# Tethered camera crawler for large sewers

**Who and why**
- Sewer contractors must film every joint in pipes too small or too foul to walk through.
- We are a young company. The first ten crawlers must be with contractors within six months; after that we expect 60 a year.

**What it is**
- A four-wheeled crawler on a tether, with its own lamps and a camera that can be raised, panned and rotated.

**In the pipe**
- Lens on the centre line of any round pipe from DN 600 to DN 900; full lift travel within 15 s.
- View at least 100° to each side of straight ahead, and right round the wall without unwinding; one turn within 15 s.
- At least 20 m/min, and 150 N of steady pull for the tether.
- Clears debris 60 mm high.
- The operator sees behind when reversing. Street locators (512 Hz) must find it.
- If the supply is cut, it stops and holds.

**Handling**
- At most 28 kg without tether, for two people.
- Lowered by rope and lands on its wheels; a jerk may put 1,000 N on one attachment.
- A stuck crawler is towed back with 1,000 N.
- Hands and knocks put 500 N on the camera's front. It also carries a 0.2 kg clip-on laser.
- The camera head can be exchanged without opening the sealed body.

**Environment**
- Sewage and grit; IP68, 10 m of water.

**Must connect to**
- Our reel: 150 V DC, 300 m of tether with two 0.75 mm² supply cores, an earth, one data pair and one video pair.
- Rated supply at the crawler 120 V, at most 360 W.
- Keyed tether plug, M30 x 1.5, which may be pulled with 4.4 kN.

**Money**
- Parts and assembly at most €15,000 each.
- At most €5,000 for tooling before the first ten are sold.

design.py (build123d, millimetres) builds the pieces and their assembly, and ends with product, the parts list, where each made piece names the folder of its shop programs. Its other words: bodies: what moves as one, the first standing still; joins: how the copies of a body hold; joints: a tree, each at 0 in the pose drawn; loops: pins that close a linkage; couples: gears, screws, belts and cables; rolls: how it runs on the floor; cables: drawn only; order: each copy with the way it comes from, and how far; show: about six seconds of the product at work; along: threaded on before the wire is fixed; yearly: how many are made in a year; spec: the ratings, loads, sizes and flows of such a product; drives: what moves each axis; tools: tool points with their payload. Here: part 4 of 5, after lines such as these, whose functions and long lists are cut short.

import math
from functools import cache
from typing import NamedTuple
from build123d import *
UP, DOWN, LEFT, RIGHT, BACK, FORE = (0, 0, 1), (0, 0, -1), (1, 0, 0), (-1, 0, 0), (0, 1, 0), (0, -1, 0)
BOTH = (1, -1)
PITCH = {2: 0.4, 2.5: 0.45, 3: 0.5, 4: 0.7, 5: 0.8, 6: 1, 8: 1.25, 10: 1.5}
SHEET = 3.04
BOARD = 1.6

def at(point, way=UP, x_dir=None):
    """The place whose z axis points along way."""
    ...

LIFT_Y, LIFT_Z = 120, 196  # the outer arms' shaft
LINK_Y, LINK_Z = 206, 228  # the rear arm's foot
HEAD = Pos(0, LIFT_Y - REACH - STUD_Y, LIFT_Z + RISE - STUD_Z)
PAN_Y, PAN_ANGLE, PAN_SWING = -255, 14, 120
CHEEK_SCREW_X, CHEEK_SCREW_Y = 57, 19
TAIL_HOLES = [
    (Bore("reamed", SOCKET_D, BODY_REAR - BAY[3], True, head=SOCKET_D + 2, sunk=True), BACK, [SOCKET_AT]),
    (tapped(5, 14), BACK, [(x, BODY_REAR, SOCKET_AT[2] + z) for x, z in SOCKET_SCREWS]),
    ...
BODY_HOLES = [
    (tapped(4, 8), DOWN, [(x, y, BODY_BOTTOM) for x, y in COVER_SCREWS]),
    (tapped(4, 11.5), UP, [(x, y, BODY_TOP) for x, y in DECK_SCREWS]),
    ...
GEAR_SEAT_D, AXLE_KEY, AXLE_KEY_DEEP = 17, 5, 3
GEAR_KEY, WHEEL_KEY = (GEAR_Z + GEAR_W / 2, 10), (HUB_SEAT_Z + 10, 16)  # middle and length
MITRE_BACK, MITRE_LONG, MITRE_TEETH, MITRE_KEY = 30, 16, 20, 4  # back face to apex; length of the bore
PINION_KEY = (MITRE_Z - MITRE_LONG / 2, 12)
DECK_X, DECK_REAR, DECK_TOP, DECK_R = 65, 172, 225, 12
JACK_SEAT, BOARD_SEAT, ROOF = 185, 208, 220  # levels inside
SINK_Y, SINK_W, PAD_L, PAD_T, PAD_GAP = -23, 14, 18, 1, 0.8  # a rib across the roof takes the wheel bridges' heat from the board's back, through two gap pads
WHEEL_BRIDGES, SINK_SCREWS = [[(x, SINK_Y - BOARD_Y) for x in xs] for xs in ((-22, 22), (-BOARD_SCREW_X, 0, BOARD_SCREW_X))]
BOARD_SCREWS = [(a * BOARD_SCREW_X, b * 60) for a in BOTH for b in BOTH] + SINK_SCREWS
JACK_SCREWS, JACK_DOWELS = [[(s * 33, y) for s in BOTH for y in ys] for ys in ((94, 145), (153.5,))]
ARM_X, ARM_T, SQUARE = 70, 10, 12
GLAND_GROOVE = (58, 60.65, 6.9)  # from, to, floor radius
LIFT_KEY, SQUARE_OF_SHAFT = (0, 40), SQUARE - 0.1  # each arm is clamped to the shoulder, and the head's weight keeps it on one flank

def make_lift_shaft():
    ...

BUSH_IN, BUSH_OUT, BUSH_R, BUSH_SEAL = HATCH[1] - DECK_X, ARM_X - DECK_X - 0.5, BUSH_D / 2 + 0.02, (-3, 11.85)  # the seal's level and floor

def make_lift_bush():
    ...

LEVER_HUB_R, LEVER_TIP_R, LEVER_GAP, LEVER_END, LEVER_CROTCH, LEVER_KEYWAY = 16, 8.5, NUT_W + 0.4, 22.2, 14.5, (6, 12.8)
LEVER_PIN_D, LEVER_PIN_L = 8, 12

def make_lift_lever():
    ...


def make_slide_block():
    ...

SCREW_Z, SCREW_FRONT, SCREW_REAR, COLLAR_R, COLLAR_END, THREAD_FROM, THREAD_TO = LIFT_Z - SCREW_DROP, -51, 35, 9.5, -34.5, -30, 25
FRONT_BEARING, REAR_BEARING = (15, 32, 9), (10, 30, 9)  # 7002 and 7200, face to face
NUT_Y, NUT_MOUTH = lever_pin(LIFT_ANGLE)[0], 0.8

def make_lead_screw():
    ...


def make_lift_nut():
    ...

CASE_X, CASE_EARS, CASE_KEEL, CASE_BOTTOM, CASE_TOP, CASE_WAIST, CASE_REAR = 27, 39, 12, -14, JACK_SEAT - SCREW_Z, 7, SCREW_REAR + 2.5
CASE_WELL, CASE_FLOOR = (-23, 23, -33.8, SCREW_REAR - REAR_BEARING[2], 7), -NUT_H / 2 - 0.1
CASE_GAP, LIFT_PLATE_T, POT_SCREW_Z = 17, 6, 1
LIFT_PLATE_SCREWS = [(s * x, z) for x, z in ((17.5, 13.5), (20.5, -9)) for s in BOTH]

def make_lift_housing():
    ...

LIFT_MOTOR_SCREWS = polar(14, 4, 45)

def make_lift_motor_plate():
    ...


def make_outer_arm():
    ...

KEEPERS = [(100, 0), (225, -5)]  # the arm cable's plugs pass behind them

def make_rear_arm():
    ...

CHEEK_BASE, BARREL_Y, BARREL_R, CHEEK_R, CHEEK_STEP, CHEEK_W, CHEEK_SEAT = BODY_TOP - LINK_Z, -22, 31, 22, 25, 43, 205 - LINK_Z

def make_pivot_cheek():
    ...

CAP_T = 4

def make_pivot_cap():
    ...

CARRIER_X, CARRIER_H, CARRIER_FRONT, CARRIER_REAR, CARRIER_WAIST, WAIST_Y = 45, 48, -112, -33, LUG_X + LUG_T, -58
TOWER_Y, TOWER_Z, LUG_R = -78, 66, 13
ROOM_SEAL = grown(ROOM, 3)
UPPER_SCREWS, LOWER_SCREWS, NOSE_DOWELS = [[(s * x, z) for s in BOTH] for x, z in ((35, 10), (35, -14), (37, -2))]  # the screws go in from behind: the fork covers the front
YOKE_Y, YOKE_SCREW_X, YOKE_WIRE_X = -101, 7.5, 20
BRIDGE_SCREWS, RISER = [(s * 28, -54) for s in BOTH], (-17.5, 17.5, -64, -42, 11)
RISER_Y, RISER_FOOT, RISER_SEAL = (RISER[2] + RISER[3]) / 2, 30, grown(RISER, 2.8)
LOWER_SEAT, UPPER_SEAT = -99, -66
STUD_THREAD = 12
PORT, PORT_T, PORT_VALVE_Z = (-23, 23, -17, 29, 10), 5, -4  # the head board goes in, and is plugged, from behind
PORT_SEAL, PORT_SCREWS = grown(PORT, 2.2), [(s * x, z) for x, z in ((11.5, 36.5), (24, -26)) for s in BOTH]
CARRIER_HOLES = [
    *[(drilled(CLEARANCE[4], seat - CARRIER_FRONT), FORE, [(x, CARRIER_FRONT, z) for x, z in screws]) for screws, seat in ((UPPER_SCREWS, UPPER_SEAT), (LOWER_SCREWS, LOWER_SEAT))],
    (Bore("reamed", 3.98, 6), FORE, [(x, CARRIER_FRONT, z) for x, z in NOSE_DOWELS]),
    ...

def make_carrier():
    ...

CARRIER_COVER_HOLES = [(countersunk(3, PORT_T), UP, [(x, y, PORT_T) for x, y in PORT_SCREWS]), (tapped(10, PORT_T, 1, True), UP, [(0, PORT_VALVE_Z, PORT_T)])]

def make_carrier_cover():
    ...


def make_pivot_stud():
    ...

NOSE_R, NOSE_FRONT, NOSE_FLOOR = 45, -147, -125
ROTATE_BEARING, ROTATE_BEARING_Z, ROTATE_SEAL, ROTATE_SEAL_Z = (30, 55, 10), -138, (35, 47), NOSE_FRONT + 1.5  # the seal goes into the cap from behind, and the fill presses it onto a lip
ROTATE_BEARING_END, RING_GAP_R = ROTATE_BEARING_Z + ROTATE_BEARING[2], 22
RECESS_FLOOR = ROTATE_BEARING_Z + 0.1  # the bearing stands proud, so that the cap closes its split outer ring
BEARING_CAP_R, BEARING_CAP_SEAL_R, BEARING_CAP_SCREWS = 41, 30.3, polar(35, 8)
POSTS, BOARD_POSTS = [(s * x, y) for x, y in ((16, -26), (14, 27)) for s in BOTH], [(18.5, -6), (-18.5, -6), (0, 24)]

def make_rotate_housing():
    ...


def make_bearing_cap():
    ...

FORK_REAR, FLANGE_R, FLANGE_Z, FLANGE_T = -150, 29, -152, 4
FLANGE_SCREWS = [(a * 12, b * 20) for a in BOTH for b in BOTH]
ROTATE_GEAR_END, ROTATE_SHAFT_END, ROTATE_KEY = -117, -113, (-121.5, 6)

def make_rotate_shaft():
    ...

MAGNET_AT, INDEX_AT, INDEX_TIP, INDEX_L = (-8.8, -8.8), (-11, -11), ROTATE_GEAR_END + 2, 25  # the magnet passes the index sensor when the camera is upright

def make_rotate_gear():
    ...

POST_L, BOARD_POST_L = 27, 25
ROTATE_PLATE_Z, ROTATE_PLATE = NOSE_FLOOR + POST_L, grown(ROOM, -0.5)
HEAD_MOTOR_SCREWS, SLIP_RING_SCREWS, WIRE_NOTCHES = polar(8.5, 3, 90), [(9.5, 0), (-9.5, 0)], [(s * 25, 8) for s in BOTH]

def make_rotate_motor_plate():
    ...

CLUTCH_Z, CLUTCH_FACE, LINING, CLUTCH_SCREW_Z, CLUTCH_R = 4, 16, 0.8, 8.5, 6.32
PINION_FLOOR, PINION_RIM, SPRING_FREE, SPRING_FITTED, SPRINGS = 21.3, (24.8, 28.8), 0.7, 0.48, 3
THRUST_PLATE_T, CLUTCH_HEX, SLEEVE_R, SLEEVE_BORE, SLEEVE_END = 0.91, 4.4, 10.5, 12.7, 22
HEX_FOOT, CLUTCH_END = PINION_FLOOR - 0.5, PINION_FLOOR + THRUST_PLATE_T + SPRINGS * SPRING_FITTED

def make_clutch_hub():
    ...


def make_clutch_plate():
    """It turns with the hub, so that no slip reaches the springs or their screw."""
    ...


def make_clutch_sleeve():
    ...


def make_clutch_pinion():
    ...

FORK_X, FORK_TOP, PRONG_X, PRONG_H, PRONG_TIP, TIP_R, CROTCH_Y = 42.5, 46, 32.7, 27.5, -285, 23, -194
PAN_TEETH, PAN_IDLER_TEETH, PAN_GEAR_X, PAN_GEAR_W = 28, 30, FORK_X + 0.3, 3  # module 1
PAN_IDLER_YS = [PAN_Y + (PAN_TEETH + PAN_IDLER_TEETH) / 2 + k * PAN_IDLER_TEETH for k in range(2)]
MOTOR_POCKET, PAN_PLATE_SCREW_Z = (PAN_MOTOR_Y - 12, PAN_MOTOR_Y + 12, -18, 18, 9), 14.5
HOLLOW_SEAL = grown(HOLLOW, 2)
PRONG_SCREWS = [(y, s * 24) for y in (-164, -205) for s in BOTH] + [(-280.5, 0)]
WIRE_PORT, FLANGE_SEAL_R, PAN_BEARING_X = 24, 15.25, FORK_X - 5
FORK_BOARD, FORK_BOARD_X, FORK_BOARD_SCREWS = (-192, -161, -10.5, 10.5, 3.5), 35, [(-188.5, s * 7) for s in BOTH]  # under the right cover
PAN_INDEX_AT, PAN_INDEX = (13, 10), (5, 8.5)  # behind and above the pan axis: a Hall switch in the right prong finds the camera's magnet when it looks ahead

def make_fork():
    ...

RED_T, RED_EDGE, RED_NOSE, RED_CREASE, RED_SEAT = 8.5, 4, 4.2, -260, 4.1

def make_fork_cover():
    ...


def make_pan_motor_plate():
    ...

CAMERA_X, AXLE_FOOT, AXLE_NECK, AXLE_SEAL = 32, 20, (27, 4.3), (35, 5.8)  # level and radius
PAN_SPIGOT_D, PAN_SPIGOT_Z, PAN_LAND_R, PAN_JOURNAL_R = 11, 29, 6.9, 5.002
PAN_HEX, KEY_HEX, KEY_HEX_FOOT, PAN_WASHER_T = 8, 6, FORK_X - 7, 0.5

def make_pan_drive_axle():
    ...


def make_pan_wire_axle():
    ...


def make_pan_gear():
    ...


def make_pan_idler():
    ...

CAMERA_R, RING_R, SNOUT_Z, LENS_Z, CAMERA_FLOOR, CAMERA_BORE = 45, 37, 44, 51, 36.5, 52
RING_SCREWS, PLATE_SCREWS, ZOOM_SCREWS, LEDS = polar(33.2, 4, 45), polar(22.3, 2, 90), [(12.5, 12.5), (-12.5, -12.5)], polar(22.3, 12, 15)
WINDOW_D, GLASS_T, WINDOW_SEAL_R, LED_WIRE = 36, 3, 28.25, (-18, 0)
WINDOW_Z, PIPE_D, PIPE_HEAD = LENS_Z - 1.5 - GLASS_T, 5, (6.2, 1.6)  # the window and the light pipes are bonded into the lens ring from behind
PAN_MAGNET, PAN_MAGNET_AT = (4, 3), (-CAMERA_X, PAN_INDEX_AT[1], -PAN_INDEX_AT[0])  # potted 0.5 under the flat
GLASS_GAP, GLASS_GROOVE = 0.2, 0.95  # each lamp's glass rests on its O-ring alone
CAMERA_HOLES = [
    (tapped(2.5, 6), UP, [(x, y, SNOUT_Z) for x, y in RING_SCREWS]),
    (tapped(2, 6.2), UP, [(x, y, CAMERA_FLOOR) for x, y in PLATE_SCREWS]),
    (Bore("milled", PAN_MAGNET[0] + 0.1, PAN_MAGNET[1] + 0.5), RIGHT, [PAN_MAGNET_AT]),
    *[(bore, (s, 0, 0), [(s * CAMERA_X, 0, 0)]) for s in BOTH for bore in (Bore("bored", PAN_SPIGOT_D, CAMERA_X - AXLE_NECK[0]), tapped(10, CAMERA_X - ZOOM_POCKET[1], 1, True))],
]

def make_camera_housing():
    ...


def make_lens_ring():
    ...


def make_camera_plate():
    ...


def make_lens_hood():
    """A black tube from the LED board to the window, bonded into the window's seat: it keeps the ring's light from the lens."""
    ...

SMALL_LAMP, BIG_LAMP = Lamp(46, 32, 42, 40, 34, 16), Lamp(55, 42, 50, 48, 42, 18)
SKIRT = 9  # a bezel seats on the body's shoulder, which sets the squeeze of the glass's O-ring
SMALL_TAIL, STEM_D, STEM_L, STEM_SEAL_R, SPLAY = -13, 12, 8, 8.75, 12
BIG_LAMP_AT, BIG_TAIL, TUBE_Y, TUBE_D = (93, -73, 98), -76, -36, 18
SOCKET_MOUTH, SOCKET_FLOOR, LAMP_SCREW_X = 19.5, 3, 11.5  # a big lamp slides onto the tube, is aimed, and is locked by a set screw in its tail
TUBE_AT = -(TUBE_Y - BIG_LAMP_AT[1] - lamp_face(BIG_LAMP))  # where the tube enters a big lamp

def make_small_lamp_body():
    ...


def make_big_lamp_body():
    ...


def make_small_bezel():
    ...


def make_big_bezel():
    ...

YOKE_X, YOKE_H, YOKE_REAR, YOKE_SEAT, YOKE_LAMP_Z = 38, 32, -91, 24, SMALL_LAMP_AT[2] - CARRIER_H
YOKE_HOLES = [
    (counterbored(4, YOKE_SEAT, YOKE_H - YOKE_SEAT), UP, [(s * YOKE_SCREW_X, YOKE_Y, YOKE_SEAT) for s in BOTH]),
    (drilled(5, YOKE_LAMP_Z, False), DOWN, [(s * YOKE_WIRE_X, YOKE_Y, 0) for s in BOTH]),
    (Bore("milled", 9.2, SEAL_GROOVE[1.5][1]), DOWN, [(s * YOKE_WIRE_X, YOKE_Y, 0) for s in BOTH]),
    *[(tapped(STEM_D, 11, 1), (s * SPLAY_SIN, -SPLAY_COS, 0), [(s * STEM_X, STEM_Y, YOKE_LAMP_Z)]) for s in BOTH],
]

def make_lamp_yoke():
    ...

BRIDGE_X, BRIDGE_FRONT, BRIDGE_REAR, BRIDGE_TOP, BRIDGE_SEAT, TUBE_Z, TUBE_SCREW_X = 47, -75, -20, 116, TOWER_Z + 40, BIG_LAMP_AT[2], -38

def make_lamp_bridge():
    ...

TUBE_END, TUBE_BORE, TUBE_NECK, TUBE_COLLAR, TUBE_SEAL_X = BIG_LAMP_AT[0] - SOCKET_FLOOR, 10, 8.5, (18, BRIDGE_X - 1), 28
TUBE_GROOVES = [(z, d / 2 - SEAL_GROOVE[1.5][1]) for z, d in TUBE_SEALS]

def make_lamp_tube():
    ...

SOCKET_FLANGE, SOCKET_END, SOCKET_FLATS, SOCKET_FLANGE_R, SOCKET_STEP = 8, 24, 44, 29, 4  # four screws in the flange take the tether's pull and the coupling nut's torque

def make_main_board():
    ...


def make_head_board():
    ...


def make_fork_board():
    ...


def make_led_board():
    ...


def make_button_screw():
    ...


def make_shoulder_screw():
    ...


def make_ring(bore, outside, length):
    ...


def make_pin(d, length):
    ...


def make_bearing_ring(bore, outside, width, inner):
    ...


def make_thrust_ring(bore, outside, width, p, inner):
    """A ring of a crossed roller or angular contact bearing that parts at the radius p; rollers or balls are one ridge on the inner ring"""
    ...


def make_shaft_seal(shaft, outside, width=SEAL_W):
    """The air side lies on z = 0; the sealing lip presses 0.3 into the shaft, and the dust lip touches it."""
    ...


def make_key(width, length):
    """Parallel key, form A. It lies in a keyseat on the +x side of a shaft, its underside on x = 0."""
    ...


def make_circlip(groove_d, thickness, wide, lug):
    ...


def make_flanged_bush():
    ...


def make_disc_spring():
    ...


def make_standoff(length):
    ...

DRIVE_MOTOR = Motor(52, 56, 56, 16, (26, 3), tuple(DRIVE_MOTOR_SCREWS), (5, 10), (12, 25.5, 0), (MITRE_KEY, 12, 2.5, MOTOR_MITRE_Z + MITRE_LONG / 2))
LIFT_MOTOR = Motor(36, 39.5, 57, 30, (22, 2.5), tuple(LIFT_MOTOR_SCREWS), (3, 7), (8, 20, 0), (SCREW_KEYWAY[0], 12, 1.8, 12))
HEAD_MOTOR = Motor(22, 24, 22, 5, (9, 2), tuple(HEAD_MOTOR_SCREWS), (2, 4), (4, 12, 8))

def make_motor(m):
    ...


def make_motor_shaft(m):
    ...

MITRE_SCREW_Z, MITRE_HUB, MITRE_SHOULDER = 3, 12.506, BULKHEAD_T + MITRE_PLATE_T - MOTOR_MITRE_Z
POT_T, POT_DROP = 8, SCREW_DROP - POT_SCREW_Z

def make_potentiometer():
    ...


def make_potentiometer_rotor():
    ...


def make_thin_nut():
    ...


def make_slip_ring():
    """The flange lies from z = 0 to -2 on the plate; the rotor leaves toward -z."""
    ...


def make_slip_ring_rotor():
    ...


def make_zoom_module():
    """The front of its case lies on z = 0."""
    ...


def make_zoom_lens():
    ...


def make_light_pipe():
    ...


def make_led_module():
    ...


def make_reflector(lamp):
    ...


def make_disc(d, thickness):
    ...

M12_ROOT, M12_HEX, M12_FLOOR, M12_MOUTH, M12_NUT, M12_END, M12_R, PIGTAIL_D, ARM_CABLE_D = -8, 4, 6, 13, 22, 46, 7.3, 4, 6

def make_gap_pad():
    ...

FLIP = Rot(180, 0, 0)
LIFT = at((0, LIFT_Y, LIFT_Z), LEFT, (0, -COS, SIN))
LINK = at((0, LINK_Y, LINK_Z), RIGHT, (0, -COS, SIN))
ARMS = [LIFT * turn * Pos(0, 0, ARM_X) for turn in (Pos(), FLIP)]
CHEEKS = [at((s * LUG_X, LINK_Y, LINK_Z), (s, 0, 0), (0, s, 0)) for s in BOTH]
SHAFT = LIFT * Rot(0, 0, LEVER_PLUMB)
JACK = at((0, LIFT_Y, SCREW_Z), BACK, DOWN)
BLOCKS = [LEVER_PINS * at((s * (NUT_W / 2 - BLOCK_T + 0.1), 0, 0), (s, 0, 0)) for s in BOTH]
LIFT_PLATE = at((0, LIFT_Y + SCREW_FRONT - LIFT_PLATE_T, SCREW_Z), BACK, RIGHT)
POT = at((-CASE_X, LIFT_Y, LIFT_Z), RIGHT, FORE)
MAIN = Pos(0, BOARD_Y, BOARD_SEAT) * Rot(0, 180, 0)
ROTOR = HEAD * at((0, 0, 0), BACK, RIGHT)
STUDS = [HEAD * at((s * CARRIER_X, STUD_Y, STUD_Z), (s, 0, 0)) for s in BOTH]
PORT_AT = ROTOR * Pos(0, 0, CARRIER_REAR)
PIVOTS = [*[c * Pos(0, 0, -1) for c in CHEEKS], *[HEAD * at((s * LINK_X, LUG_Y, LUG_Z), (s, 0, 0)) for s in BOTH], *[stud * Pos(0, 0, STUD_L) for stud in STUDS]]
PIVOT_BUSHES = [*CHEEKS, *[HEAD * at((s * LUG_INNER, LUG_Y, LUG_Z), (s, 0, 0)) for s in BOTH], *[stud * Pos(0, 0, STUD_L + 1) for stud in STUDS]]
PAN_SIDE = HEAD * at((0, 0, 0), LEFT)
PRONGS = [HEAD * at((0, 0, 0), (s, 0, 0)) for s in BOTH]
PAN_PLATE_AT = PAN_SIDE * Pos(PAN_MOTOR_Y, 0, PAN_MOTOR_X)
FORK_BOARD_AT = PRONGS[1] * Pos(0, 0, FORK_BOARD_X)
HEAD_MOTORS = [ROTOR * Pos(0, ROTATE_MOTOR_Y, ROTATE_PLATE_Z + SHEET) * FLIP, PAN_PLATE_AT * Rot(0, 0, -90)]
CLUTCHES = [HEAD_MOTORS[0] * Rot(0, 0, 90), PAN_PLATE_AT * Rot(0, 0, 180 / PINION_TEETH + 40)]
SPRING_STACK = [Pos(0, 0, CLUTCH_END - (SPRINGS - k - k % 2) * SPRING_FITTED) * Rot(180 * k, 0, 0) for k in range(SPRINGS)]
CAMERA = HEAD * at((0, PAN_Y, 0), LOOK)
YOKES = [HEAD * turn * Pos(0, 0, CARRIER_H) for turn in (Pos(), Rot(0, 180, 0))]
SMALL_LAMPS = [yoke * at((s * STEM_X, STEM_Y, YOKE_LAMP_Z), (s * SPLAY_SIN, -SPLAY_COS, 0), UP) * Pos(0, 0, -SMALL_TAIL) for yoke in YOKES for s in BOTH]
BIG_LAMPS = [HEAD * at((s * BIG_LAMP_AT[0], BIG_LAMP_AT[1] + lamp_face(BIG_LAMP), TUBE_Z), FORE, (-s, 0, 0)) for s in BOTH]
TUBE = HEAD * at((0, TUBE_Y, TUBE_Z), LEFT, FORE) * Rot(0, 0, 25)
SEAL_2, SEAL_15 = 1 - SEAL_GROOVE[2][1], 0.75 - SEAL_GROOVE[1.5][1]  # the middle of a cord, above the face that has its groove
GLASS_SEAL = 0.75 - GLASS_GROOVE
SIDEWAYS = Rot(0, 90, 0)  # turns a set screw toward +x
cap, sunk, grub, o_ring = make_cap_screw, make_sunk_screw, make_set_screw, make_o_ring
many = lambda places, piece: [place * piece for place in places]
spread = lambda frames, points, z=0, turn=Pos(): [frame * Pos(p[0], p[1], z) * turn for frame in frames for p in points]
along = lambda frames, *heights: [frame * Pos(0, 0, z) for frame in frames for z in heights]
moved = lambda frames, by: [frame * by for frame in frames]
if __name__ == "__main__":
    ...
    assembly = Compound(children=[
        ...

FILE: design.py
        *many(spread([MAIN], WHEEL_BRIDGES, -PAD_GAP), make_gap_pad()),  # Gap pad
        MAIN * make_main_board(),  # Main board-1
        *many(spread([MAIN], BOARD_SCREWS, BOARD), cap(3, 8)),  # Main board screw
        SHAFT * make_lift_shaft(),  # Lift shaft-1
        SHAFT * Pos(6.5, 0, LIFT_KEY[0]) * make_key(6, LIFT_KEY[1]),  # Lift key-1
        *many([LIFT * Pos(0, 0, s * (GLAND_GROOVE[0] + GLAND_GROOVE[1]) / 2) for s in BOTH], o_ring(GLAND_GROOVE[2] + 1, 2)),  # Lift shaft seal
        *many([at((s * DECK_X, LIFT_Y, LIFT_Z), (s, 0, 0)) for s in BOTH], make_lift_bush()),  # Lift bush
        *many([at((s * (DECK_X + BUSH_SEAL[0]), LIFT_Y, LIFT_Z), (s, 0, 0)) for s in BOTH], o_ring(BUSH_SEAL[1] + 0.75, 1.5)),  # Lift bush seal
        SHAFT * make_lift_lever(),  # Lift lever-1
        SHAFT * at((0, LEVER_CROTCH + 0.49, 0), BACK) * grub(4, 5),  # Lever set screw-1
        *many(along(BLOCKS, 0.5), make_pin(LEVER_PIN_D, LEVER_PIN_L)),  # Lever pin
        *many(BLOCKS, make_slide_block()),  # Slide block
        POT * make_potentiometer(),  # Potentiometer-1
        SHAFT * Pos(0, 0, -CASE_X - POT_T) * make_potentiometer_rotor(),  # Potentiometer rotor-1
        POT * Pos(0, -POT_DROP, 2) * cap(3, 6),  # Potentiometer screw-1
        Pos(0, LIFT_Y, SCREW_Z) * make_lift_housing(),  # Lift housing-1
        *many(spread([Pos()], JACK_SCREWS, SCREW_Z + CASE_WAIST, FLIP), cap(5, 20)),  # Lift housing screw
        *many(spread([Pos()], JACK_DOWELS, JACK_SEAT - 6), make_pin(4, 12)),  # Lift housing dowel
        JACK * make_lead_screw(),  # Lead screw-1
        JACK * Pos(0, 0, NUT_Y) * make_lift_nut(),  # Lift nut-1
        JACK * Pos(0, 0, SCREW_FRONT) * make_thrust_ring(*FRONT_BEARING, 11, True),  # Front jack bearing inner-1
        JACK * Pos(0, 0, SCREW_FRONT) * make_thrust_ring(*FRONT_BEARING, 11, False),  # Front jack bearing outer-1
        JACK * Pos(0, 0, CASE_WELL[3]) * make_thrust_ring(*REAR_BEARING, 10, True),  # Rear jack bearing inner-1
        JACK * Pos(0, 0, CASE_WELL[3]) * make_thrust_ring(*REAR_BEARING, 10, False),  # Rear jack bearing outer-1
        JACK * Pos(0, 0, THREAD_TO) * make_ring(10.1, 16, CASE_WELL[3] - THREAD_TO),  # Jack shim-1
        LIFT_PLATE * make_lift_motor_plate(),  # Lift motor plate-1
        *many(spread([LIFT_PLATE], LIFT_PLATE_SCREWS, 0, FLIP), cap(4, 16)),  # Lift plate screw
        LIFT_PLATE * make_motor(LIFT_MOTOR),  # Lift motor-1
        JACK * Pos(0, 0, SCREW_FRONT - LIFT_PLATE_T) * make_motor_shaft(LIFT_MOTOR),  # Lift motor shaft-1
        *many(spread([LIFT_PLATE], LIFT_MOTOR_SCREWS, LIFT_PLATE_T), sunk(3, 12)),  # Lift motor screw

        *many(ARMS, make_outer_arm()),  # Outer arm
        *many(along(ARMS, ARM_T), make_ring(6.4, 18, 1.6)),  # Arm washer
        *many(along(ARMS, ARM_T + 1.6), make_button_screw()),  # Arm screw
        LINK * make_rear_arm(),  # Rear arm-1
        *many(spread([LINK], KEEPERS, -20), make_pin(4, 40)),  # Cable keeper
        *many(CHEEKS, make_pivot_cheek()),  # Pivot cheek
        *many([Pos(a * CHEEK_SCREW_X, LINK_Y + b * CHEEK_SCREW_Y, LINK_Z + CHEEK_SEAT) for a in BOTH for b in BOTH], cap(6, 40)),  # Cheek screw
        *many(spread(CHEEKS, [(0, BARREL_Y)], CHEEK_W), make_pivot_cap()),  # Pivot cap
        *many(spread(CHEEKS, [(0, BARREL_Y)], CHEEK_W + CAP_T), sunk(5, 12)),  # Cap screw
        *many(moved(PIVOT_BUSHES, FLIP), make_flanged_bush()),  # Pivot bush
        *many(PIVOTS, make_shoulder_screw()),  # Pivot screw
        HEAD * make_carrier(),  # Carrier-1
        *many(STUDS, make_pivot_stud()),  # Pivot stud
        PORT_AT * make_carrier_cover(),  # Carrier cover-1
        PORT_AT * Pos(0, 0, -SEAL_15) * o_ring(PORT_SEAL, 1.5),  # Carrier cover seal-1
        *many(spread([PORT_AT], PORT_SCREWS, PORT_T), sunk(3, 10)),  # Carrier cover screw
        ROTOR * make_rotate_housing(),  # Rotate housing-1
        ROTOR * Pos(0, 0, CARRIER_FRONT + SEAL_2) * o_ring(ROOM_SEAL, 2),  # Carrier seal-1
        *many(spread([ROTOR], UPPER_SCREWS, UPPER_SEAT), cap(4, 55)),  # Upper head screw
        *many(spread([ROTOR], LOWER_SCREWS, LOWER_SEAT), cap(4, 20)),  # Lower head screw
        *many(spread([ROTOR], NOSE_DOWELS, CARRIER_FRONT - 6), make_pin(4, 12)),  # Carrier dowel
        ROTOR * Pos(0, 0, ROTATE_SEAL_Z) * make_shaft_seal(*ROTATE_SEAL),  # Rotate seal-1
        ROTOR * Pos(0, 0, ROTATE_BEARING_Z) * make_thrust_ring(*ROTATE_BEARING, 21, False),  # Rotate bearing outer-1
        ROTOR * Pos(0, 0, ROTATE_BEARING_Z) * make_thrust_ring(*ROTATE_BEARING, 21, True),  # Rotate bearing inner-1
        ROTOR * make_bearing_cap(),  # Bearing cap-1
        ROTOR * Pos(0, 0, RECESS_FLOOR - SEAL_15) * o_ring(BEARING_CAP_SEAL_R, 1.5),  # Bearing cap seal-1
        *many(spread([ROTOR], BEARING_CAP_SCREWS, NOSE_FRONT, FLIP), sunk(4, 16)),  # Bearing cap screw
        ROTOR * Pos(0, 0, ROTATE_BEARING_END) * make_ring(21, 37, 3),  # Rotate washer-1
        ROTOR * make_rotate_shaft(),  # Rotate shaft-1
        ROTOR * Pos(0, 0, FLANGE_Z + SEAL_15) * o_ring(FLANGE_SEAL_R, 1.5),  # Flange seal-1
        *many(spread([ROTOR], FLANGE_SCREWS, FLANGE_Z + FLANGE_T), sunk(4, 10)),  # Flange screw
        ROTOR * Pos(8.2, 0, ROTATE_KEY[0]) * make_key(3, ROTATE_KEY[1]),  # Rotate key-1
        ROTOR * make_rotate_gear(),  # Rotate gear-1
        ROTOR * Pos(*MAGNET_AT, ROTATE_GEAR_END - 2) * make_disc(3, 2),  # Index magnet-1
        ROTOR * Pos(0, 0, ROTATE_GEAR_END) * Rot(0, 0, 180) * make_circlip(19, 1.2, 2.6, 4),  # Rotate circlip-1
        *many(spread([ROTOR], POSTS, NOSE_FLOOR), make_standoff(POST_L)),  # Plate post
        ROTOR * Pos(0, 0, ROTATE_PLATE_Z) * make_rotate_motor_plate(),  # Rotate motor plate-1
        ROTOR * Pos(*INDEX_AT, INDEX_TIP) * make_pin(5, INDEX_L),  # Index sensor-1
        ROTOR * Pos(*INDEX_AT, ROTATE_PLATE_Z + SHEET) * make_thin_nut(),  # Index nut-1
        *many(spread([ROTOR], POSTS, ROTATE_PLATE_Z + SHEET), cap(3, 8)),  # Post screw
        *many(spread([ROTOR], BOARD_POSTS, ROTATE_PLATE_Z + SHEET), make_standoff(BOARD_POST_L)),  # Board post
        ROTOR * Pos(0, 0, ROTATE_PLATE_Z + SHEET + BOARD_POST_L) * make_head_board(),  # Head board-1
        *many(spread([ROTOR], BOARD_POSTS, ROTATE_PLATE_Z + SHEET + BOARD_POST_L + BOARD), cap(3, 6)),  # Head board screw
        ROTOR * Pos(0, 0, ROTATE_PLATE_Z) * make_slip_ring(),  # Slip ring-1
        ROTOR * Pos(0, 0, ROTATE_PLATE_Z) * make_slip_ring_rotor(),  # Slip ring rotor-1
        *many(spread([ROTOR], SLIP_RING_SCREWS, ROTATE_PLATE_Z - 2, FLIP), cap(2.5, 6)),  # Slip ring screw
        *many(HEAD_MOTORS, make_motor(HEAD_MOTOR)),  # Head motor
        *many(CLUTCHES, make_motor_shaft(HEAD_MOTOR)),  # Head motor shaft
        *many(HEAD_MOTORS, make_clutch_sleeve()),  # Clutch sleeve
        *many(spread(HEAD_MOTORS, HEAD_MOTOR_SCREWS, SLEEVE_END), cap(2, 25)),  # Head motor screw
        *many(CLUTCHES, make_clutch_hub()),  # Clutch hub
        *many(moved(CLUTCHES, Pos(5.5, 0, CLUTCH_SCREW_Z) * SIDEWAYS), grub(3, 4)),  # Clutch set screw
        *many(along(CLUTCHES, CLUTCH_FACE), make_ring(7.1, 12.5, LINING)),  # Clutch lining
        *many(CLUTCHES, make_clutch_pinion()),  # Clutch pinion
        *many(along(CLUTCHES, PINION_FLOOR), make_clutch_plate()),  # Clutch plate
        *many([clutch * spring for clutch in CLUTCHES for spring in SPRING_STACK], make_disc_spring()),  # Clutch spring
        *many(along(CLUTCHES, CLUTCH_END), make_ring(3.2, 7, 0.5)),  # Clutch washer
        *many(along(CLUTCHES, CLUTCH_END + 0.5), cap(3, 6)),  # Clutch screw
        HEAD * make_fork(),  # Fork-1
        *many(along(PRONGS, FORK_X), make_fork_cover()),  # Fork cover
        *many(along(PRONGS, FORK_X + SEAL_15), o_ring(HOLLOW_SEAL, 1.5)),  # Fork cover seal
        *many(spread(PRONGS, PRONG_SCREWS, FORK_X + RED_SEAT), sunk(2.5, 8)),  # Fork cover screw
        PAN_PLATE_AT * make_pan_motor_plate(),  # Pan motor plate-1
        *many(spread([PAN_PLATE_AT], [(0, s * PAN_PLATE_SCREW_Z) for s in BOTH], SHEET), cap(2.5, 8)),  # Pan plate screw
        FORK_BOARD_AT * make_fork_board(),  # Fork board-1
        *many(spread([FORK_BOARD_AT], FORK_BOARD_SCREWS, BOARD), cap(2, 6)),  # Fork board screw
        HEAD * at((-FORK_X, PAN_Y + PAN_INDEX_AT[0], PAN_INDEX_AT[1]), LEFT) * make_pin(*PAN_INDEX),  # Pan index sensor-1
        CAMERA * at(PAN_MAGNET_AT, LEFT) * Pos(0, 0, 0.5) * make_disc(*PAN_MAGNET),  # Pan magnet-1
        *many(spread([PAN_SIDE], [(y, 0) for y in PAN_IDLER_YS], FORK_X - 6.4), make_pin(4, 10)),  # Pan idler pin
        *many([PAN_SIDE * Pos(y, 0, PAN_GEAR_X) * Rot(0, 0, (1 - k) * 180 / PAN_IDLER_TEETH) for k, y in enumerate(PAN_IDLER_YS)], make_pan_idler()),  # Pan idler
        PAN_SIDE * Pos(PAN_Y, 0, PAN_GEAR_X) * make_pan_gear(),  # Pan gear-1
        PRONGS[0] * Pos(PAN_Y, 0) * make_pan_drive_axle(),  # Pan drive axle-1
        PRONGS[1] * Pos(PAN_Y, 0) * make_pan_wire_axle(),  # Pan wire axle-1
        *many(spread(PRONGS, [(PAN_Y, 0)], AXLE_SEAL[0]), o_ring(AXLE_SEAL[1] + 0.75, 1.5)),  # Pan axle seal
        *many(spread(PRONGS, [(PAN_Y, 0)], (AXLE_NECK[0] + PAN_SPIGOT_Z) / 2), o_ring(AXLE_NECK[1] + 0.75, 1.5)),  # Pan neck seal
        *many(spread(PRONGS, [(PAN_Y, 0)], CAMERA_X), make_ring(14.2, 26, PAN_WASHER_T)),  # Pan thrust washer
        *many(spread(PRONGS, [(PAN_Y, 0)], PAN_BEARING_X), make_bearing_ring(10, 19, 5, True)),  # Pan bearing inner
        *many(spread(PRONGS, [(PAN_Y, 0)], PAN_BEARING_X), make_bearing_ring(10, 19, 5, False)),  # Pan bearing outer
        CAMERA * make_camera_housing(),  # Camera housing-1
        CAMERA * Pos(0, 0, CAMERA_FLOOR) * make_camera_plate(),  # Camera plate-1
        CAMERA * Pos(0, 0, CAMERA_FLOOR) * make_zoom_module(),  # Zoom module-1
        CAMERA * Pos(0, 0, CAMERA_FLOOR) * make_zoom_lens(),  # Zoom lens-1
        *many(spread([CAMERA], ZOOM_SCREWS, CAMERA_FLOOR + SHEET), sunk(2.5, 8)),  # Zoom screw
        CAMERA * Pos(0, 0, CAMERA_FLOOR + SHEET) * make_led_board(),  # LED board-1
        *many(spread([CAMERA], PLATE_SCREWS, CAMERA_FLOOR + SHEET + BOARD), cap(2, 10)),  # LED board screw
        CAMERA * Pos(0, 0, SNOUT_Z + SEAL_15) * o_ring(WINDOW_SEAL_R, 1.5),  # Window seal-1
        CAMERA * Pos(0, 0, WINDOW_Z) * make_disc(WINDOW_D, GLASS_T),  # Window-1
        CAMERA * make_lens_hood(),  # Lens hood-1
        *many(spread([CAMERA], LEDS, SNOUT_Z), make_light_pipe()),  # Light pipe
        CAMERA * make_lens_ring(),  # Lens ring-1
        *many(spread([CAMERA], RING_SCREWS, LENS_Z), sunk(2.5, 12)),  # Lens ring screw
        *many(YOKES, make_lamp_yoke()),  # Lamp yoke
        *many(spread(YOKES, [(s * YOKE_WIRE_X, YOKE_Y) for s in BOTH], -SEAL_15), o_ring(3.75, 1.5)),  # Yoke seal
        *many(spread(YOKES, [(s * YOKE_SCREW_X, YOKE_Y) for s in BOTH], YOKE_SEAT), cap(4, 30)),  # Yoke screw
        *many(SMALL_LAMPS, make_small_lamp_body()),  # Small lamp body
        *many(along(SMALL_LAMPS, SMALL_TAIL - SEAL_15), o_ring(STEM_SEAL_R, 1.5)),  # Stem seal
        *many(BIG_LAMPS, make_big_lamp_body()),  # Big lamp body
        *many(spread(BIG_LAMPS, [(LAMP_SCREW_X, 0)], TUBE_AT - TUBE_NECK - 6, FLIP), grub(4, 6)),  # Lamp set screw
        *many(SMALL_LAMPS + BIG_LAMPS, make_led_module()),  # LED module
        *many(SMALL_LAMPS, make_reflector(SMALL_LAMP)),  # Small reflector
        *many(BIG_LAMPS, make_reflector(BIG_LAMP)),  # Big reflector
        *many(along(SMALL_LAMPS, SMALL_LAMP.deep + GLASS_SEAL), o_ring(SMALL_LAMP.cup / 2 + 1.25, 1.5)),  # Small lamp seal
        *many(along(BIG_LAMPS, BIG_LAMP.deep + GLASS_SEAL), o_ring(BIG_LAMP.cup / 2 + 1.25, 1.5)),  # Big lamp seal
        *many(along(SMALL_LAMPS, SMALL_LAMP.deep + GLASS_GAP), make_disc(SMALL_LAMP.glass, GLASS_T)),  # Small lamp glass
        *many(along(BIG_LAMPS, BIG_LAMP.deep + GLASS_GAP), make_disc(BIG_LAMP.glass, GLASS_T)),  # Big lamp glass
        *many(SMALL_LAMPS, make_small_bezel()),  # Small bezel
        *many(BIG_LAMPS, make_big_bezel()),  # Big bezel
        HEAD * make_lamp_bridge(),  # Lamp bridge-1
        HEAD * Pos(0, 0, TOWER_Z - SEAL_15) * o_ring(RISER_SEAL, 1.5),  # Bridge seal-1
        *many(spread([HEAD], BRIDGE_SCREWS, BRIDGE_SEAT), cap(5, 50)),  # Bridge screw
        TUBE * make_lamp_tube(),  # Lamp tube-1
        TUBE * Pos(0, 0, TUBE_GROOVES[0][0]) * o_ring(TUBE_GROOVES[0][1] + 0.75, 1.5),  # Tube seal-1
        TUBE * Pos(0, 0, TUBE_GROOVES[1][0]) * o_ring(TUBE_GROOVES[1][1] + 0.75, 1.5),  # Tube collar seal-1
        *[TUBE * Pos(0, 0, z) * o_ring(floor + 0.75, 1.5) for z, floor in TUBE_GROOVES[2:]],  # Tube end seal
        TUBE * Pos(4, 0, 0) * SIDEWAYS * make_ring(6, 8.1, 3.9),  # Tube grommet-1
        HEAD * at((TUBE_SCREW_X, TUBE_Y + TUBE_D / 2 + 5.98, TUBE_Z), BACK) * grub(5, 6),  # Tube set screw-1
    ])

# ---------------------------------------------------------------- product


def made(material, finish, *threads):
    return {"material": material, "finish": finish, **({"threads": list(threads)} if threads else {})}


def bought(name, material=None, finish=None, grams=None, threads=(), **more):
    given = {"material": material, "finish": finish, "grams": grams, "threads": list(threads) or None}
    return {"bought": name, **{k: v for k, v in given.items() if v is not None}, **more}


def thread(male, d, pitch, start, end):
    return {"male": male, "d": d, "pitch": pitch, "from": list(start), "to": list(end)}


def axial(male, d, pitch, z0, z1, x=0, y=0):
    return thread(male, d, pitch, (x, y, z0), (x, y, z1))


def fine_threads(table):
    """The tapped holes of a table from M10 up, which take another piece, made or bought."""
    return [thread(False, b.d, b.pitch, p, Vector(p) - Vector(way) * b.depth) for b, way, places in table if b.kind == "tapped" and b.d >= 10 for p in places]


def screw(name):
    return bought(name, "stainless steel 316", "stainless steel")


def seal(size, grams=None):
    return bought(size, "rubber NBR", "black rubber", grams)


def motor(name, m, grams):
    return bought(name, "steel and zinc", "grey zinc steel", grams, [axial(False, m.thread[0], PITCH[m.thread[0]], 0, -m.thread[1], x, y) for x, y in m.screws])


def standoff(length):
    return bought(f"brass standoff M3 x {length}, male and female, hexagon 5.5", "brass", "brass", round(0.22 * length, 1), [axial(True, 3, 0.5, 0, -6), axial(False, 3, 0.5, length, length - 7)])


def m12(male):
    return axial(male, 12, 1, M12_FLOOR, M12_MOUTH)


def panel_socket(male, poles):
    name = f"panel connector M12 x 1, {'male' if male else 'female'}, {poles} poles, 2 A, M16 x 1.5 with O-ring, potted leads, IP68 unmated, 5 bar"
    return bought(name, "brass", "nickel-plated", 22, [axial(True, 16, 1.5, 0, M12_ROOT), m12(male)])


ALLOY, STAINLESS, GEAR_STEEL = "aluminium 6061-T6", "stainless steel 303", "case-hardening steel 16MnCr5"
SHAFT_STEEL, TOUGH_STEEL, BRONZE = "stainless steel 420", "alloy steel 42CrMo4", "phosphor bronze"  # lip seals run on hardened, ground lands
PALE, BRIGHT, DARK, GREY, RED = "#dedbd0 anodised aluminium", "aluminium", "#4b4a42 anodised aluminium", "#8b8c86 anodised aluminium", "#a81820 anodised aluminium"
DRIVE_UNIT = "planetary gear motor 52 mm, 24 V, 75 W, 54 rpm, 8 N m, with brake and encoder"
LIFT_UNIT = "planetary gear motor 36 mm, 24 V, 24 W, 60 rpm, 3 N m, keyed shaft, with brake and encoder"
HEAD_UNIT = "planetary gear motor 22 mm, 12 V, 3 W, 9 rpm, 0.6 N m, encoder"
FRONT_UNIT, REAR_UNIT = "angular contact ball bearing 7002, 15 x 32 x 9, 30 degrees", "angular contact ball bearing 7200 B, 10 x 30 x 9, 40 degrees"
ROLLER_UNIT = "crossed roller bearing 30 x 55 x 10, split outer ring, 8.36 kN"  # 176 N m of tilt
SLIP_UNIT, POT_UNIT, ZOOM_UNIT = "capsule slip ring 12.4 mm, 12 ways, 2 A, gold contacts", "hollow-shaft potentiometer 10 k, bore 20 with a flat", "block camera, 10 x optical zoom, 12 V 3 W"

MADE = {
    "Body": made(ALLOY, PALE, *fine_threads(BODY_HOLES + TAIL_HOLES)), "Side plate": made(ALLOY, PALE), "Bottom cover": made(ALLOY, PALE), "Deck": made(ALLOY, PALE),
    "Axle housing": made(ALLOY, PALE), "Axle": made(SHAFT_STEEL, "stainless steel"), "Wheel hub": made(ALLOY, "#b9b7ad anodised aluminium"), "Rim": made(ALLOY, "#b9b7ad anodised aluminium"),
    "Axle gear": made(GEAR_STEEL, "steel"), "Idler gear": made(GEAR_STEEL, "steel"), "Pinion shaft": made(GEAR_STEEL, "steel"), "Motor bulkhead": made(ALLOY, BRIGHT),
    "Tether socket": made(STAINLESS, "stainless steel", axial(True, 30, 1.5, SOCKET_FLANGE + 3, SOCKET_END)),
    "Lift shaft": made(SHAFT_STEEL, "stainless steel"),  # toughened bar: its squares bear a hand on the head
    "Lift bush": made(BRONZE, "bronze"), "Lift nut": made(BRONZE, "bronze"), "Lead screw": made(TOUGH_STEEL, "steel"),
    "Lift housing": made(ALLOY, BRIGHT), "Lift motor plate": made(ALLOY, BRIGHT),
    "Outer arm": made(ALLOY, "#626057 anodised aluminium"), "Rear arm": made(ALLOY, DARK), "Pivot cheek": made(ALLOY, GREY), "Pivot cap": made(ALLOY, GREY),
    "Carrier": made(ALLOY, GREY, *fine_threads(CARRIER_HOLES)), "Pivot stud": made(STAINLESS, "stainless steel", axial(True, 10, 1, -2, -STUD_THREAD)),
    "Rotate housing": made(ALLOY, GREY), "Bearing cap": made(ALLOY, GREY), "Rotate shaft": made(SHAFT_STEEL, "stainless steel"), "Rotate gear": made("brass C360", "brass"), "Rotate motor plate": made(ALLOY, BRIGHT),
    "Clutch hub": made(STAINLESS, "stainless steel"), "Clutch pinion": made(TOUGH_STEEL, "steel"),
    "Fork": made(ALLOY, PALE), "Fork cover": made(ALLOY, RED), "Pan motor plate": made(ALLOY, BRIGHT), "Pan idler": made("brass C360", "brass"), "Pan gear": made(TOUGH_STEEL, "steel"),
    **{f"Pan {kind} axle": made(STAINLESS, "stainless steel", axial(True, 10, 1, AXLE_NECK[0], AXLE_FOOT)) for kind in ("drive", "wire")},
    "Camera housing": made(ALLOY, "#b9b7ad anodised aluminium", *fine_threads(CAMERA_HOLES)), "Camera plate": made(ALLOY, "black anodised aluminium"), "Lens ring": made(ALLOY, "polished aluminium"),
    "Lamp yoke": made(ALLOY, DARK, *fine_threads(YOKE_HOLES)), "Lamp bridge": made(ALLOY, PALE),
    "Lamp tube": made(ALLOY, GREY),
    "Small lamp body": made(ALLOY, DARK, axial(True, STEM_D, 1, SMALL_TAIL - 2, SMALL_TAIL - STEM_L), axial(True, SMALL_LAMP.thread, 1, SMALL_LAMP.deep - 7, SMALL_LAMP.deep)),
    "Big lamp body": made(ALLOY, "#b9b7ad anodised aluminium", axial(True, BIG_LAMP.thread, 1, BIG_LAMP.deep - 7, BIG_LAMP.deep)),
    **{f"{size} bezel": made(ALLOY, "#c4c5c2 anodised aluminium", axial(False, lamp.thread, 1, lamp.deep - SKIRT, lamp.deep + 1)) for size, lamp in (("Small", SMALL_LAMP), ("Big", BIG_LAMP))},
    "Main board": made("FR4", "green"), "Head board": made("FR4", "green"), "LED board": made("FR4", "white"),
    "Fork board": made("FR4", "green"), "Lift lever": made(TOUGH_STEEL, "steel"), "Slide block": made(TOUGH_STEEL, "steel"), "Idler pin": made(TOUGH_STEEL, "ground steel"), "Mitre plate": made(ALLOY, BRIGHT),
    "Carrier cover": made(ALLOY, GREY, *fine_threads(CARRIER_COVER_HOLES)), "Lens hood": made(ALLOY, "black anodised aluminium"),
    "Clutch sleeve": made(BRONZE, "bronze"), "Clutch plate": made("stainless steel 304", "stainless steel"),
    "Lowering eye": made("stainless steel 304", "stainless steel"), "Towing eye": made("stainless steel 304", "stainless steel"), "Wheel thrust ring": made(SHAFT_STEEL, "stainless steel"), "Gear guard": made("PETG", "black plastic"),
}
BOUGHT = {
    "Tyre": bought("puncture-proof knobby tyre 3.00-4, microcellular polyurethane, 250 x 77, 100 kg", "TPU", "black rubber", 780),
    "Drive motor": motor(DRIVE_UNIT, DRIVE_MOTOR, 1250), "Drive motor shaft": bought(DRIVE_UNIT, "steel C45", "steel", 30),
    "Lift motor": motor(LIFT_UNIT, LIFT_MOTOR, 470), "Lift motor shaft": bought(LIFT_UNIT, "steel C45", "steel", 11),
    "Head motor": motor(HEAD_UNIT, HEAD_MOTOR, 85), "Head motor shaft": bought(HEAD_UNIT, "steel C45", "steel", 2),
    "Mitre gear": bought("mitre gear, module 2, 20 teeth, hardened, bore 12 with keyway, ground hub 25", "steel C45", "blackened steel", 77, [thread(False, 4, 0.7, (MITRE_HUB, 0, MITRE_SCREW_Z), (7.8, 0, MITRE_SCREW_Z))]),
    "Mitre spacer": bought("spacer ring 12 x 16 x 2.5", "steel C45", "steel", 1.6),
    **{f"{name} bearing {ring}": bought(f"BEARING {size}") for name, size in (("Axle", 6004), ("Inboard", 6001), ("Pinion", 6901), ("Mitre", 6805), ("Pan", 6800)) for ring in ("inner", "outer")},
    "Front jack bearing outer": bought(FRONT_UNIT, "bearing steel", "ground steel", 18), "Front jack bearing inner": bought(FRONT_UNIT, "bearing steel", "ground steel", 12),
    "Rear jack bearing outer": bought(REAR_UNIT, "bearing steel", "ground steel", 18), "Rear jack bearing inner": bought(REAR_UNIT, "bearing steel", "ground steel", 12),
    "Jack shim": bought("shim ring DIN 988 10 x 16 x 1", "steel C45", "bright steel", 1),  # chosen at assembly, to leave the bearings no end play
    "Lever pin": bought("hardened dowel pin ISO 8734 8 m6 x 12", "bearing steel", "ground steel", 4.7),
    "Pan thrust washer": bought("thrust washer 14 x 26 x 0.5, plastic", "acetal (POM)", "black plastic", 0.3),  # a side knock goes through it into the prong
    "Index sensor": bought("Hall switch M5 x 0.5 x 25, 3 to 24 V, open collector", "stainless steel 303", "stainless steel", 4, [axial(True, 5, 0.5, 0, INDEX_L)]),
    "Index nut": screw("ISO4035 M5x0.5"), "Index magnet": bought("MAGNET 3x2"),
    "Pan index sensor": bought("Hall switch, potted capsule 5 x 8.5, 3 to 24 V, open collector", "PBT-GF30", "black plastic", 0.5), "Pan magnet": bought("MAGNET 4x3"),
    "Rotate bearing outer": bought(ROLLER_UNIT, "bearing steel", "ground steel", 70.7), "Rotate bearing inner": bought(ROLLER_UNIT, "bearing steel", "ground steel", 49.3),
    "Idler bush": bought("wrapped composite bush 10 x 12 x 12", "mild steel strip with sintered bronze and PTFE lining", "tin-plated steel", 3.1),
    "Pivot bush": bought("flanged plain bush 8 x 10 x 10, flange 15, plastic", "filled pa6 with solid lubricant", "dark grey plastic", 0.55),
    "Pivot screw": bought("shoulder screw 8 x 12, M6, ISO 7379, stainless", "stainless steel 316", "stainless steel", 11.9, [axial(True, 6, 1, -2.6, -11)]),
    "Bulkhead dowel": bought("pull dowel pin DIN 7979 D 4 m6 x 16", "bearing steel", "ground steel", 1.3),
    "Cable keeper": bought("grooved pin ISO 8740 4 x 40, stainless", "stainless steel 316", "stainless steel", 3.9),
    **{f"{name} dowel": screw("ISO2338 4x12") for name in ("Carrier", "Mitre plate", "Lift housing")}, "Pan idler pin": screw("ISO2338 4x10"),
    "Rotate washer": bought("ground spacer ring 21 x 37 x 3, thickness 0/-0.05", "steel C45", "bright steel", 17), "Clutch washer": screw("ISO7089 M3"),
    **{f"{name} key": bought(f"parallel key {w} x {w} x {length}, DIN 6885 form A", "steel C45", "bright steel", round(w * w * length * 0.0072, 1))
       for name, w, length in (("Gear", AXLE_KEY, GEAR_KEY[1]), ("Mitre", MITRE_KEY, PINION_KEY[1]), ("Lift", 6, LIFT_KEY[1]), ("Rotate", 3, ROTATE_KEY[1]))},
    "Wheel key": bought(f"parallel key {AXLE_KEY} x {AXLE_KEY} x {WHEEL_KEY[1]}, DIN 6885 form A, stainless A4", "stainless steel 316", "stainless steel", 2.9),  # it lies in the wet, in waterproof grease
    "Axle circlip": bought("shaft circlip DIN 471 17 x 1, groove 16.2 x 1.1", "spring steel", "blackened spring steel", 0.8, flexible=True),
    "Rotate circlip": bought("shaft circlip DIN 471 20 x 1.2, groove 19 x 1.3", "spring steel", "blackened spring steel", 1.3, flexible=True),
    "Axle seal": seal("rotary shaft seal 20 x 35 x 7 with dust lip, pressure type, 5 bar, nbr", 9), "Rotate seal": seal("rotary shaft seal 35 x 47 x 7 with dust lip, pressure type, 5 bar, nbr", 11),
    "Bottom seal": seal("O-ring 325 x 2, NBR", 4), "Side seal": seal("O-ring 302 x 2, NBR", 3.7), "Deck seal": seal("O-ring 202 x 2, NBR", 2.5), "Carrier seal": seal("O-ring 71 x 2, NBR", 0.9),
    "Fork cover seal": seal("O-ring 92 x 1.5, NBR", 0.6), "Housing seal": seal("ORING 65.5x1.5"), "Flange seal": seal("ORING 29x1.5"), "Window seal": seal("ORING 55x1.5"),
    "Lift shaft seal": seal("ORING 13.8x2"), "Pan axle seal": seal("ORING 11.6x1.5"), "Yoke seal": seal("ORING 6x1.5"), "Bridge seal": seal("O-ring 34 x 1.5, NBR", 0.25), "Tube seal": seal("ORING 15.7x1.5"),
    "Small lamp seal": seal("ORING 35x1.5"), "Big lamp seal": seal("ORING 43x1.5"), "Stem seal": seal("ORING 16x1.5"), "Pan neck seal": seal("ORING 8.6x1.5"), "Lift bush seal": seal("ORING 23.7x1.5"),
    "Bearing cap seal": seal("ORING 59x1.5"), "Carrier cover seal": seal("O-ring 56 x 1.5, NBR", 0.4), "Plug seal": seal("ORING 20.7x1.5"),
    "Tube collar seal": seal("ORING 17.7x1.5"), "Tube end seal": seal("ORING 13.7x1.5"), "Socket seal": seal("ORING 21x2"),
    "Tube grommet": bought("silicone sleeve 6 x 8 x 4", "silicone", "black rubber", 0.1),
    "Gap pad": bought("thermal gap pad 18 x 14 x 1, soft silicone, 3 W/m K, self-adhesive", "silicone", "grey rubber", 0.7),
    "Wheel washer": bought("heavy washer DIN 6340 M8, 8.4 x 23 x 4, stainless", "stainless steel 316", "stainless steel", 11.4),
    "Arm washer": bought("large washer ISO 7093 M6, 6.4 x 18 x 1.6, stainless", "stainless steel 316", "stainless steel", 2.8),
    "Clutch lining": bought("friction washer 7 x 12.5 x 0.8", "phenolic laminate", "brown plastic", 0.1),
    "Clutch spring": bought("disc spring DIN 2093 B, 10 x 5.2 x 0.4, 209 N", "spring steel 51CrV4", "phosphated, dark grey", 0.18, flexible=True),
    "Plate post": standoff(POST_L), "Board post": standoff(BOARD_POST_L),
    "Slip ring": bought(SLIP_UNIT, "PBT-GF30", "black plastic", 9), "Slip ring rotor": bought(SLIP_UNIT, "PBT-GF30", "black plastic", 3),
    "Potentiometer": bought(POT_UNIT, "PBT-GF30", "blue plastic", 8), "Potentiometer rotor": bought(POT_UNIT, "acetal (POM)", "white plastic", 2),
    "Zoom module": bought(ZOOM_UNIT, "PC", "black plastic", 80, [axial(False, 2.5, 0.45, 0, -6, x, y) for x, y in ZOOM_SCREWS]), "Zoom lens": bought(ZOOM_UNIT, "glass", "#3a5578 glass", 3),
    "Window": bought("sapphire window 36 x 3", "glass", "clear", 12),
    "Light pipe": bought("light pipe 5 x 7 with collar, flat face", "PC", "clear", 0.2),
    "LED module": bought("LED module on a 20 mm star, three white LEDs with driver, 24 V 4 W 450 lm", "aluminium", "white", 2),
    "Small reflector": bought("LED reflector 34 x 14.4, aluminised", "PC", "chrome", 2), "Big reflector": bought("LED reflector 42 x 16.4, aluminised", "PC", "chrome", 3),
    "Small lamp glass": bought("toughened glass disc 40 x 3", "glass", "clear", 9.4), "Big lamp glass": bought("toughened glass disc 48 x 3", "glass", "clear", 13.6),
    "Converter": bought("DC-DC converter, quarter brick, isolated, 66 to 160 V in, 24 V 15 A out, 360 W, fused", "aluminium", "black plastic", 80),
    "Beacon": bought("plug-in locating sonde with M12 x 1 plug, 512 Hz, 12 V 0.5 W, potted, IP68", "acetal (POM)", "black plastic", 65, [m12(True)]),
    "Brake resistor": bought("wirewound resistor in aluminium case, 4.7 ohm 50 W", "aluminium", "gold anodised aluminium", 32),
    "Earth terminal": bought("crimp ring terminal DIN 46234, stud 4, 0.5 to 1 mm2", "copper", "tin-plated", 0.7), "Earth screw": screw("ISO4762 M4x8"),
    "Earth washer": bought("toothed lock washer DIN 6797 A, 4.3 x 8 x 0.5, stainless", "stainless steel 304", "stainless steel", 0.1),

    "Contact insert": bought("connector insert, 6 gold contacts and a leading earth, 10 A 250 V, keyed, potted", "PBT-GF30", "black plastic", 6),
    "Tether plug": bought("tether plug M30 x 1.5, 6 poles and earth, keyed, IP68, 4.4 kN, with bend guard", "stainless steel 316", "stainless steel", 260, [axial(False, 30, 1.5, 10, SOCKET_END)]),
    "Fill valve": bought("tank valve M10 x 1 with seal and cap", "brass", "nickel-plated", 18, [axial(True, 10, 1, 0, -9)]),
    "Rear camera": bought("screw-in camera M16 x 1.5 with O-ring and LEDs, 12 V 1 W, IP68", "stainless steel 316", "stainless steel", 35, [axial(True, 16, 1.5, 0, -12)]),
    "Vent plug": bought("screw plug DIN908 M10x1 with captive seal, hexagon socket 5", "stainless steel 316", "blackened steel", 7.3, [axial(True, 10, 1, 0, -8)]),
    "Body socket": panel_socket(False, 8), "Head socket": panel_socket(True, 8), "Beacon socket": panel_socket(False, 4),
    **{name: bought(f"moulded cable connector M12 x 1, {kind}, 8 gold contacts, 2 A, IP68, of a shielded 6 mm PUR robot cordset", "TPU", "black plastic", 16, [m12(kind == "male")]) for name, kind in (("Body plug", "male"), ("Head plug", "female"))},
    # All screws, studs, stems and pan axles are set in medium-strength thread locker, which no join names
    **{name: screw(size) for size, names in {
        "ISO10642 M4x10": ("Bottom screw", "Flange screw"), "ISO10642 M4x16": ("Side screw", "Housing screw", "Bearing cap screw"), "ISO4762 M4x16": ("Bulkhead screw", "Lift plate screw"), "ISO10642 M5x16": ("Drive motor screw",), "ISO10642 M5x12": ("Cap screw",),
        "ISO10642 M2.5x8": ("Fork cover screw", "Zoom screw"), "ISO10642 M2.5x12": ("Lens ring screw",), "ISO7380 M6x12": ("Arm screw",), "ISO10642 M3x12": ("Lift motor screw",), "ISO10642 M3x10": ("Carrier cover screw",),
        "ISO10642 M5x20": ("Socket screw", "Lower side screw"), "ISO4762 M5x25": ("Lowering eye screw",), "ISO4762 M5x16": ("Towing eye screw",), "ISO4762 M3x16": ("Guard screw",),
        "ISO4762 M8x20": ("Wheel screw",), "ISO4762 M6x40": ("Cheek screw",), "ISO4762 M5x12": ("Rim screw",), "ISO4762 M5x20": ("Lift housing screw",), "ISO4762 M5x50": ("Bridge screw",),
        "ISO4762 M4x40": ("Deck screw",), "ISO4762 M4x55": ("Upper head screw",), "ISO4762 M4x20": ("Lower head screw",), "ISO4762 M4x30": ("Yoke screw",), "ISO4762 M4x14": ("Mitre plate screw",),
        "ISO4762 M3x18": ("Converter screw",), "ISO4762 M3x8": ("Resistor screw", "Main board screw", "Post screw"), "ISO4762 M2x25": ("Head motor screw",),
        "ISO4762 M3x6": ("Potentiometer screw", "Head board screw", "Clutch screw"), "ISO4762 M2.5x8": ("Pan plate screw",), "ISO4762 M2.5x6": ("Slip ring screw",), "ISO4762 M2x6": ("Fork board screw",),
        "ISO4762 M2x10": ("LED board screw",), "ISO4026 M4x5": ("Mitre set screw", "Lever set screw"), "ISO4026 M4x6": ("Lamp set screw",), "ISO4026 M3x4": ("Clutch set screw",), "ISO4026 M5x6": ("Tube set screw",),
    }.items() for name in names},
}


def each(name, count=1, batch=0):
    """The names of one batch of a piece's copies."""
    return [f"{name}-{batch * count + k + 1}" for k in range(count)]


def one(*names, k=0):
    return [f"{name}-{k + 1}" for name in names]


def point(place, x=0, y=0, z=0):
    return [round(v, 3) for v in (place * Pos(x, y, z)).position]


def way(place, x=0, y=0, z=1):
    return [round(v, 5) + 0.0 for v in (place * Pos(x, y, z)).position - place.position]


def rings(name, count=1, batch=0):
    return list(zip(each(f"{name} bearing inner", count, batch), each(f"{name} bearing outer", count, batch)))


HANDS, CORNERS = ("left", "right"), ("left front", "left rear", "right front", "right rear")
CLUTCH_PARTS = ("Head motor shaft", "Clutch hub", "Clutch set screw", "Clutch lining", "Clutch pinion", "Clutch plate", "Clutch washer", "Clutch screw")
LAMP_KINDS = [("Small", k, k, place) for k, place in enumerate(SMALL_LAMPS)] + [("Big", k, k + 4, place) for k, place in enumerate(BIG_LAMPS)]

BODIES = {
    "chassis": ["Body-1"],
    **{f"{corner} wheel": [*one("Axle", "Gear key", "Axle gear", "Axle circlip", "Wheel thrust ring", "Wheel key", "Wheel hub", "Tyre", "Rim", "Wheel washer", "Wheel screw", k=k), *each("Axle bearing inner", 2, k), *each("Rim screw", 4, k)]
       for k, corner in enumerate(CORNERS)},
    **{f"{hand} idler {n + 1}": one("Idler gear", "Idler bush", k=4 * k + n) for k, hand in enumerate(HANDS) for n in range(4)},
    **{f"{hand} pinion": one("Pinion shaft", "Mitre spacer", "Mitre key", "Mitre gear", "Mitre set screw", "Inboard bearing inner", "Pinion bearing inner", k=k) for k, hand in enumerate(HANDS)},
    **{f"{hand} motor": [*one("Drive motor shaft", "Mitre bearing inner", k=k), *one("Mitre gear", k=k + 2)] for k, hand in enumerate(HANDS)},
    "lead screw": one("Lead screw", "Lift motor shaft", "Front jack bearing inner", "Rear jack bearing inner", "Jack shim"),
    "lift nut": ["Lift nut-1"],
    **{f"{hand} block": one("Slide block", k=k) for k, hand in enumerate(HANDS)},
    "arms": [*one("Lift shaft", "Lift key", "Lift lever", "Lever set screw", "Potentiometer rotor"), *each("Pivot bush", 2, 2),
             *[c for name in ("Lever pin", "Lift shaft seal", "Outer arm", "Arm washer", "Arm screw") for c in each(name, 2)]],
    "rear arm": ["Rear arm-1", *each("Cable keeper", 2), *each("Pivot screw", 4)],
    "carrier": [*one("Carrier", "Rotate housing", "Carrier seal", "Rotate seal", "Rotate bearing outer", "Bearing cap", "Rotate motor plate", "Head board", "Slip ring", "Head motor", "Lamp bridge", "Bridge seal", "Lamp tube", "Tube set screw"),
                *one("Tube seal", "Tube collar seal", "Tube grommet", "Index sensor", "Index nut", "Bearing cap seal", "Clutch sleeve", "Carrier cover", "Carrier cover seal"), "Head socket-1", "Head plug-1", "Fill valve-2", *each("Pivot bush", 2, 1), *each("Pivot screw", 2, 2),
                *[c for name, count in {"Pivot stud": 2, "Upper head screw": 2, "Lower head screw": 2, "Carrier dowel": 2, "Bearing cap screw": 8, "Plate post": 4, "Post screw": 4, "Board post": 3, "Head board screw": 3, "Slip ring screw": 2,
                                        "Head motor screw": 3, "Lamp yoke": 2, "Yoke seal": 4, "Yoke screw": 4, "LED module": 6, "Bridge screw": 2, "Tube end seal": 2, "Stem seal": 4, "Lamp set screw": 2,
                                        "Carrier cover screw": 4}.items() for c in each(name, count)],
                *[c for size, k, _, _ in LAMP_KINDS for c in one(*[f"{size} {part}" for part in ("lamp body", "reflector", "lamp seal", "lamp glass", "bezel")], k=k)]],
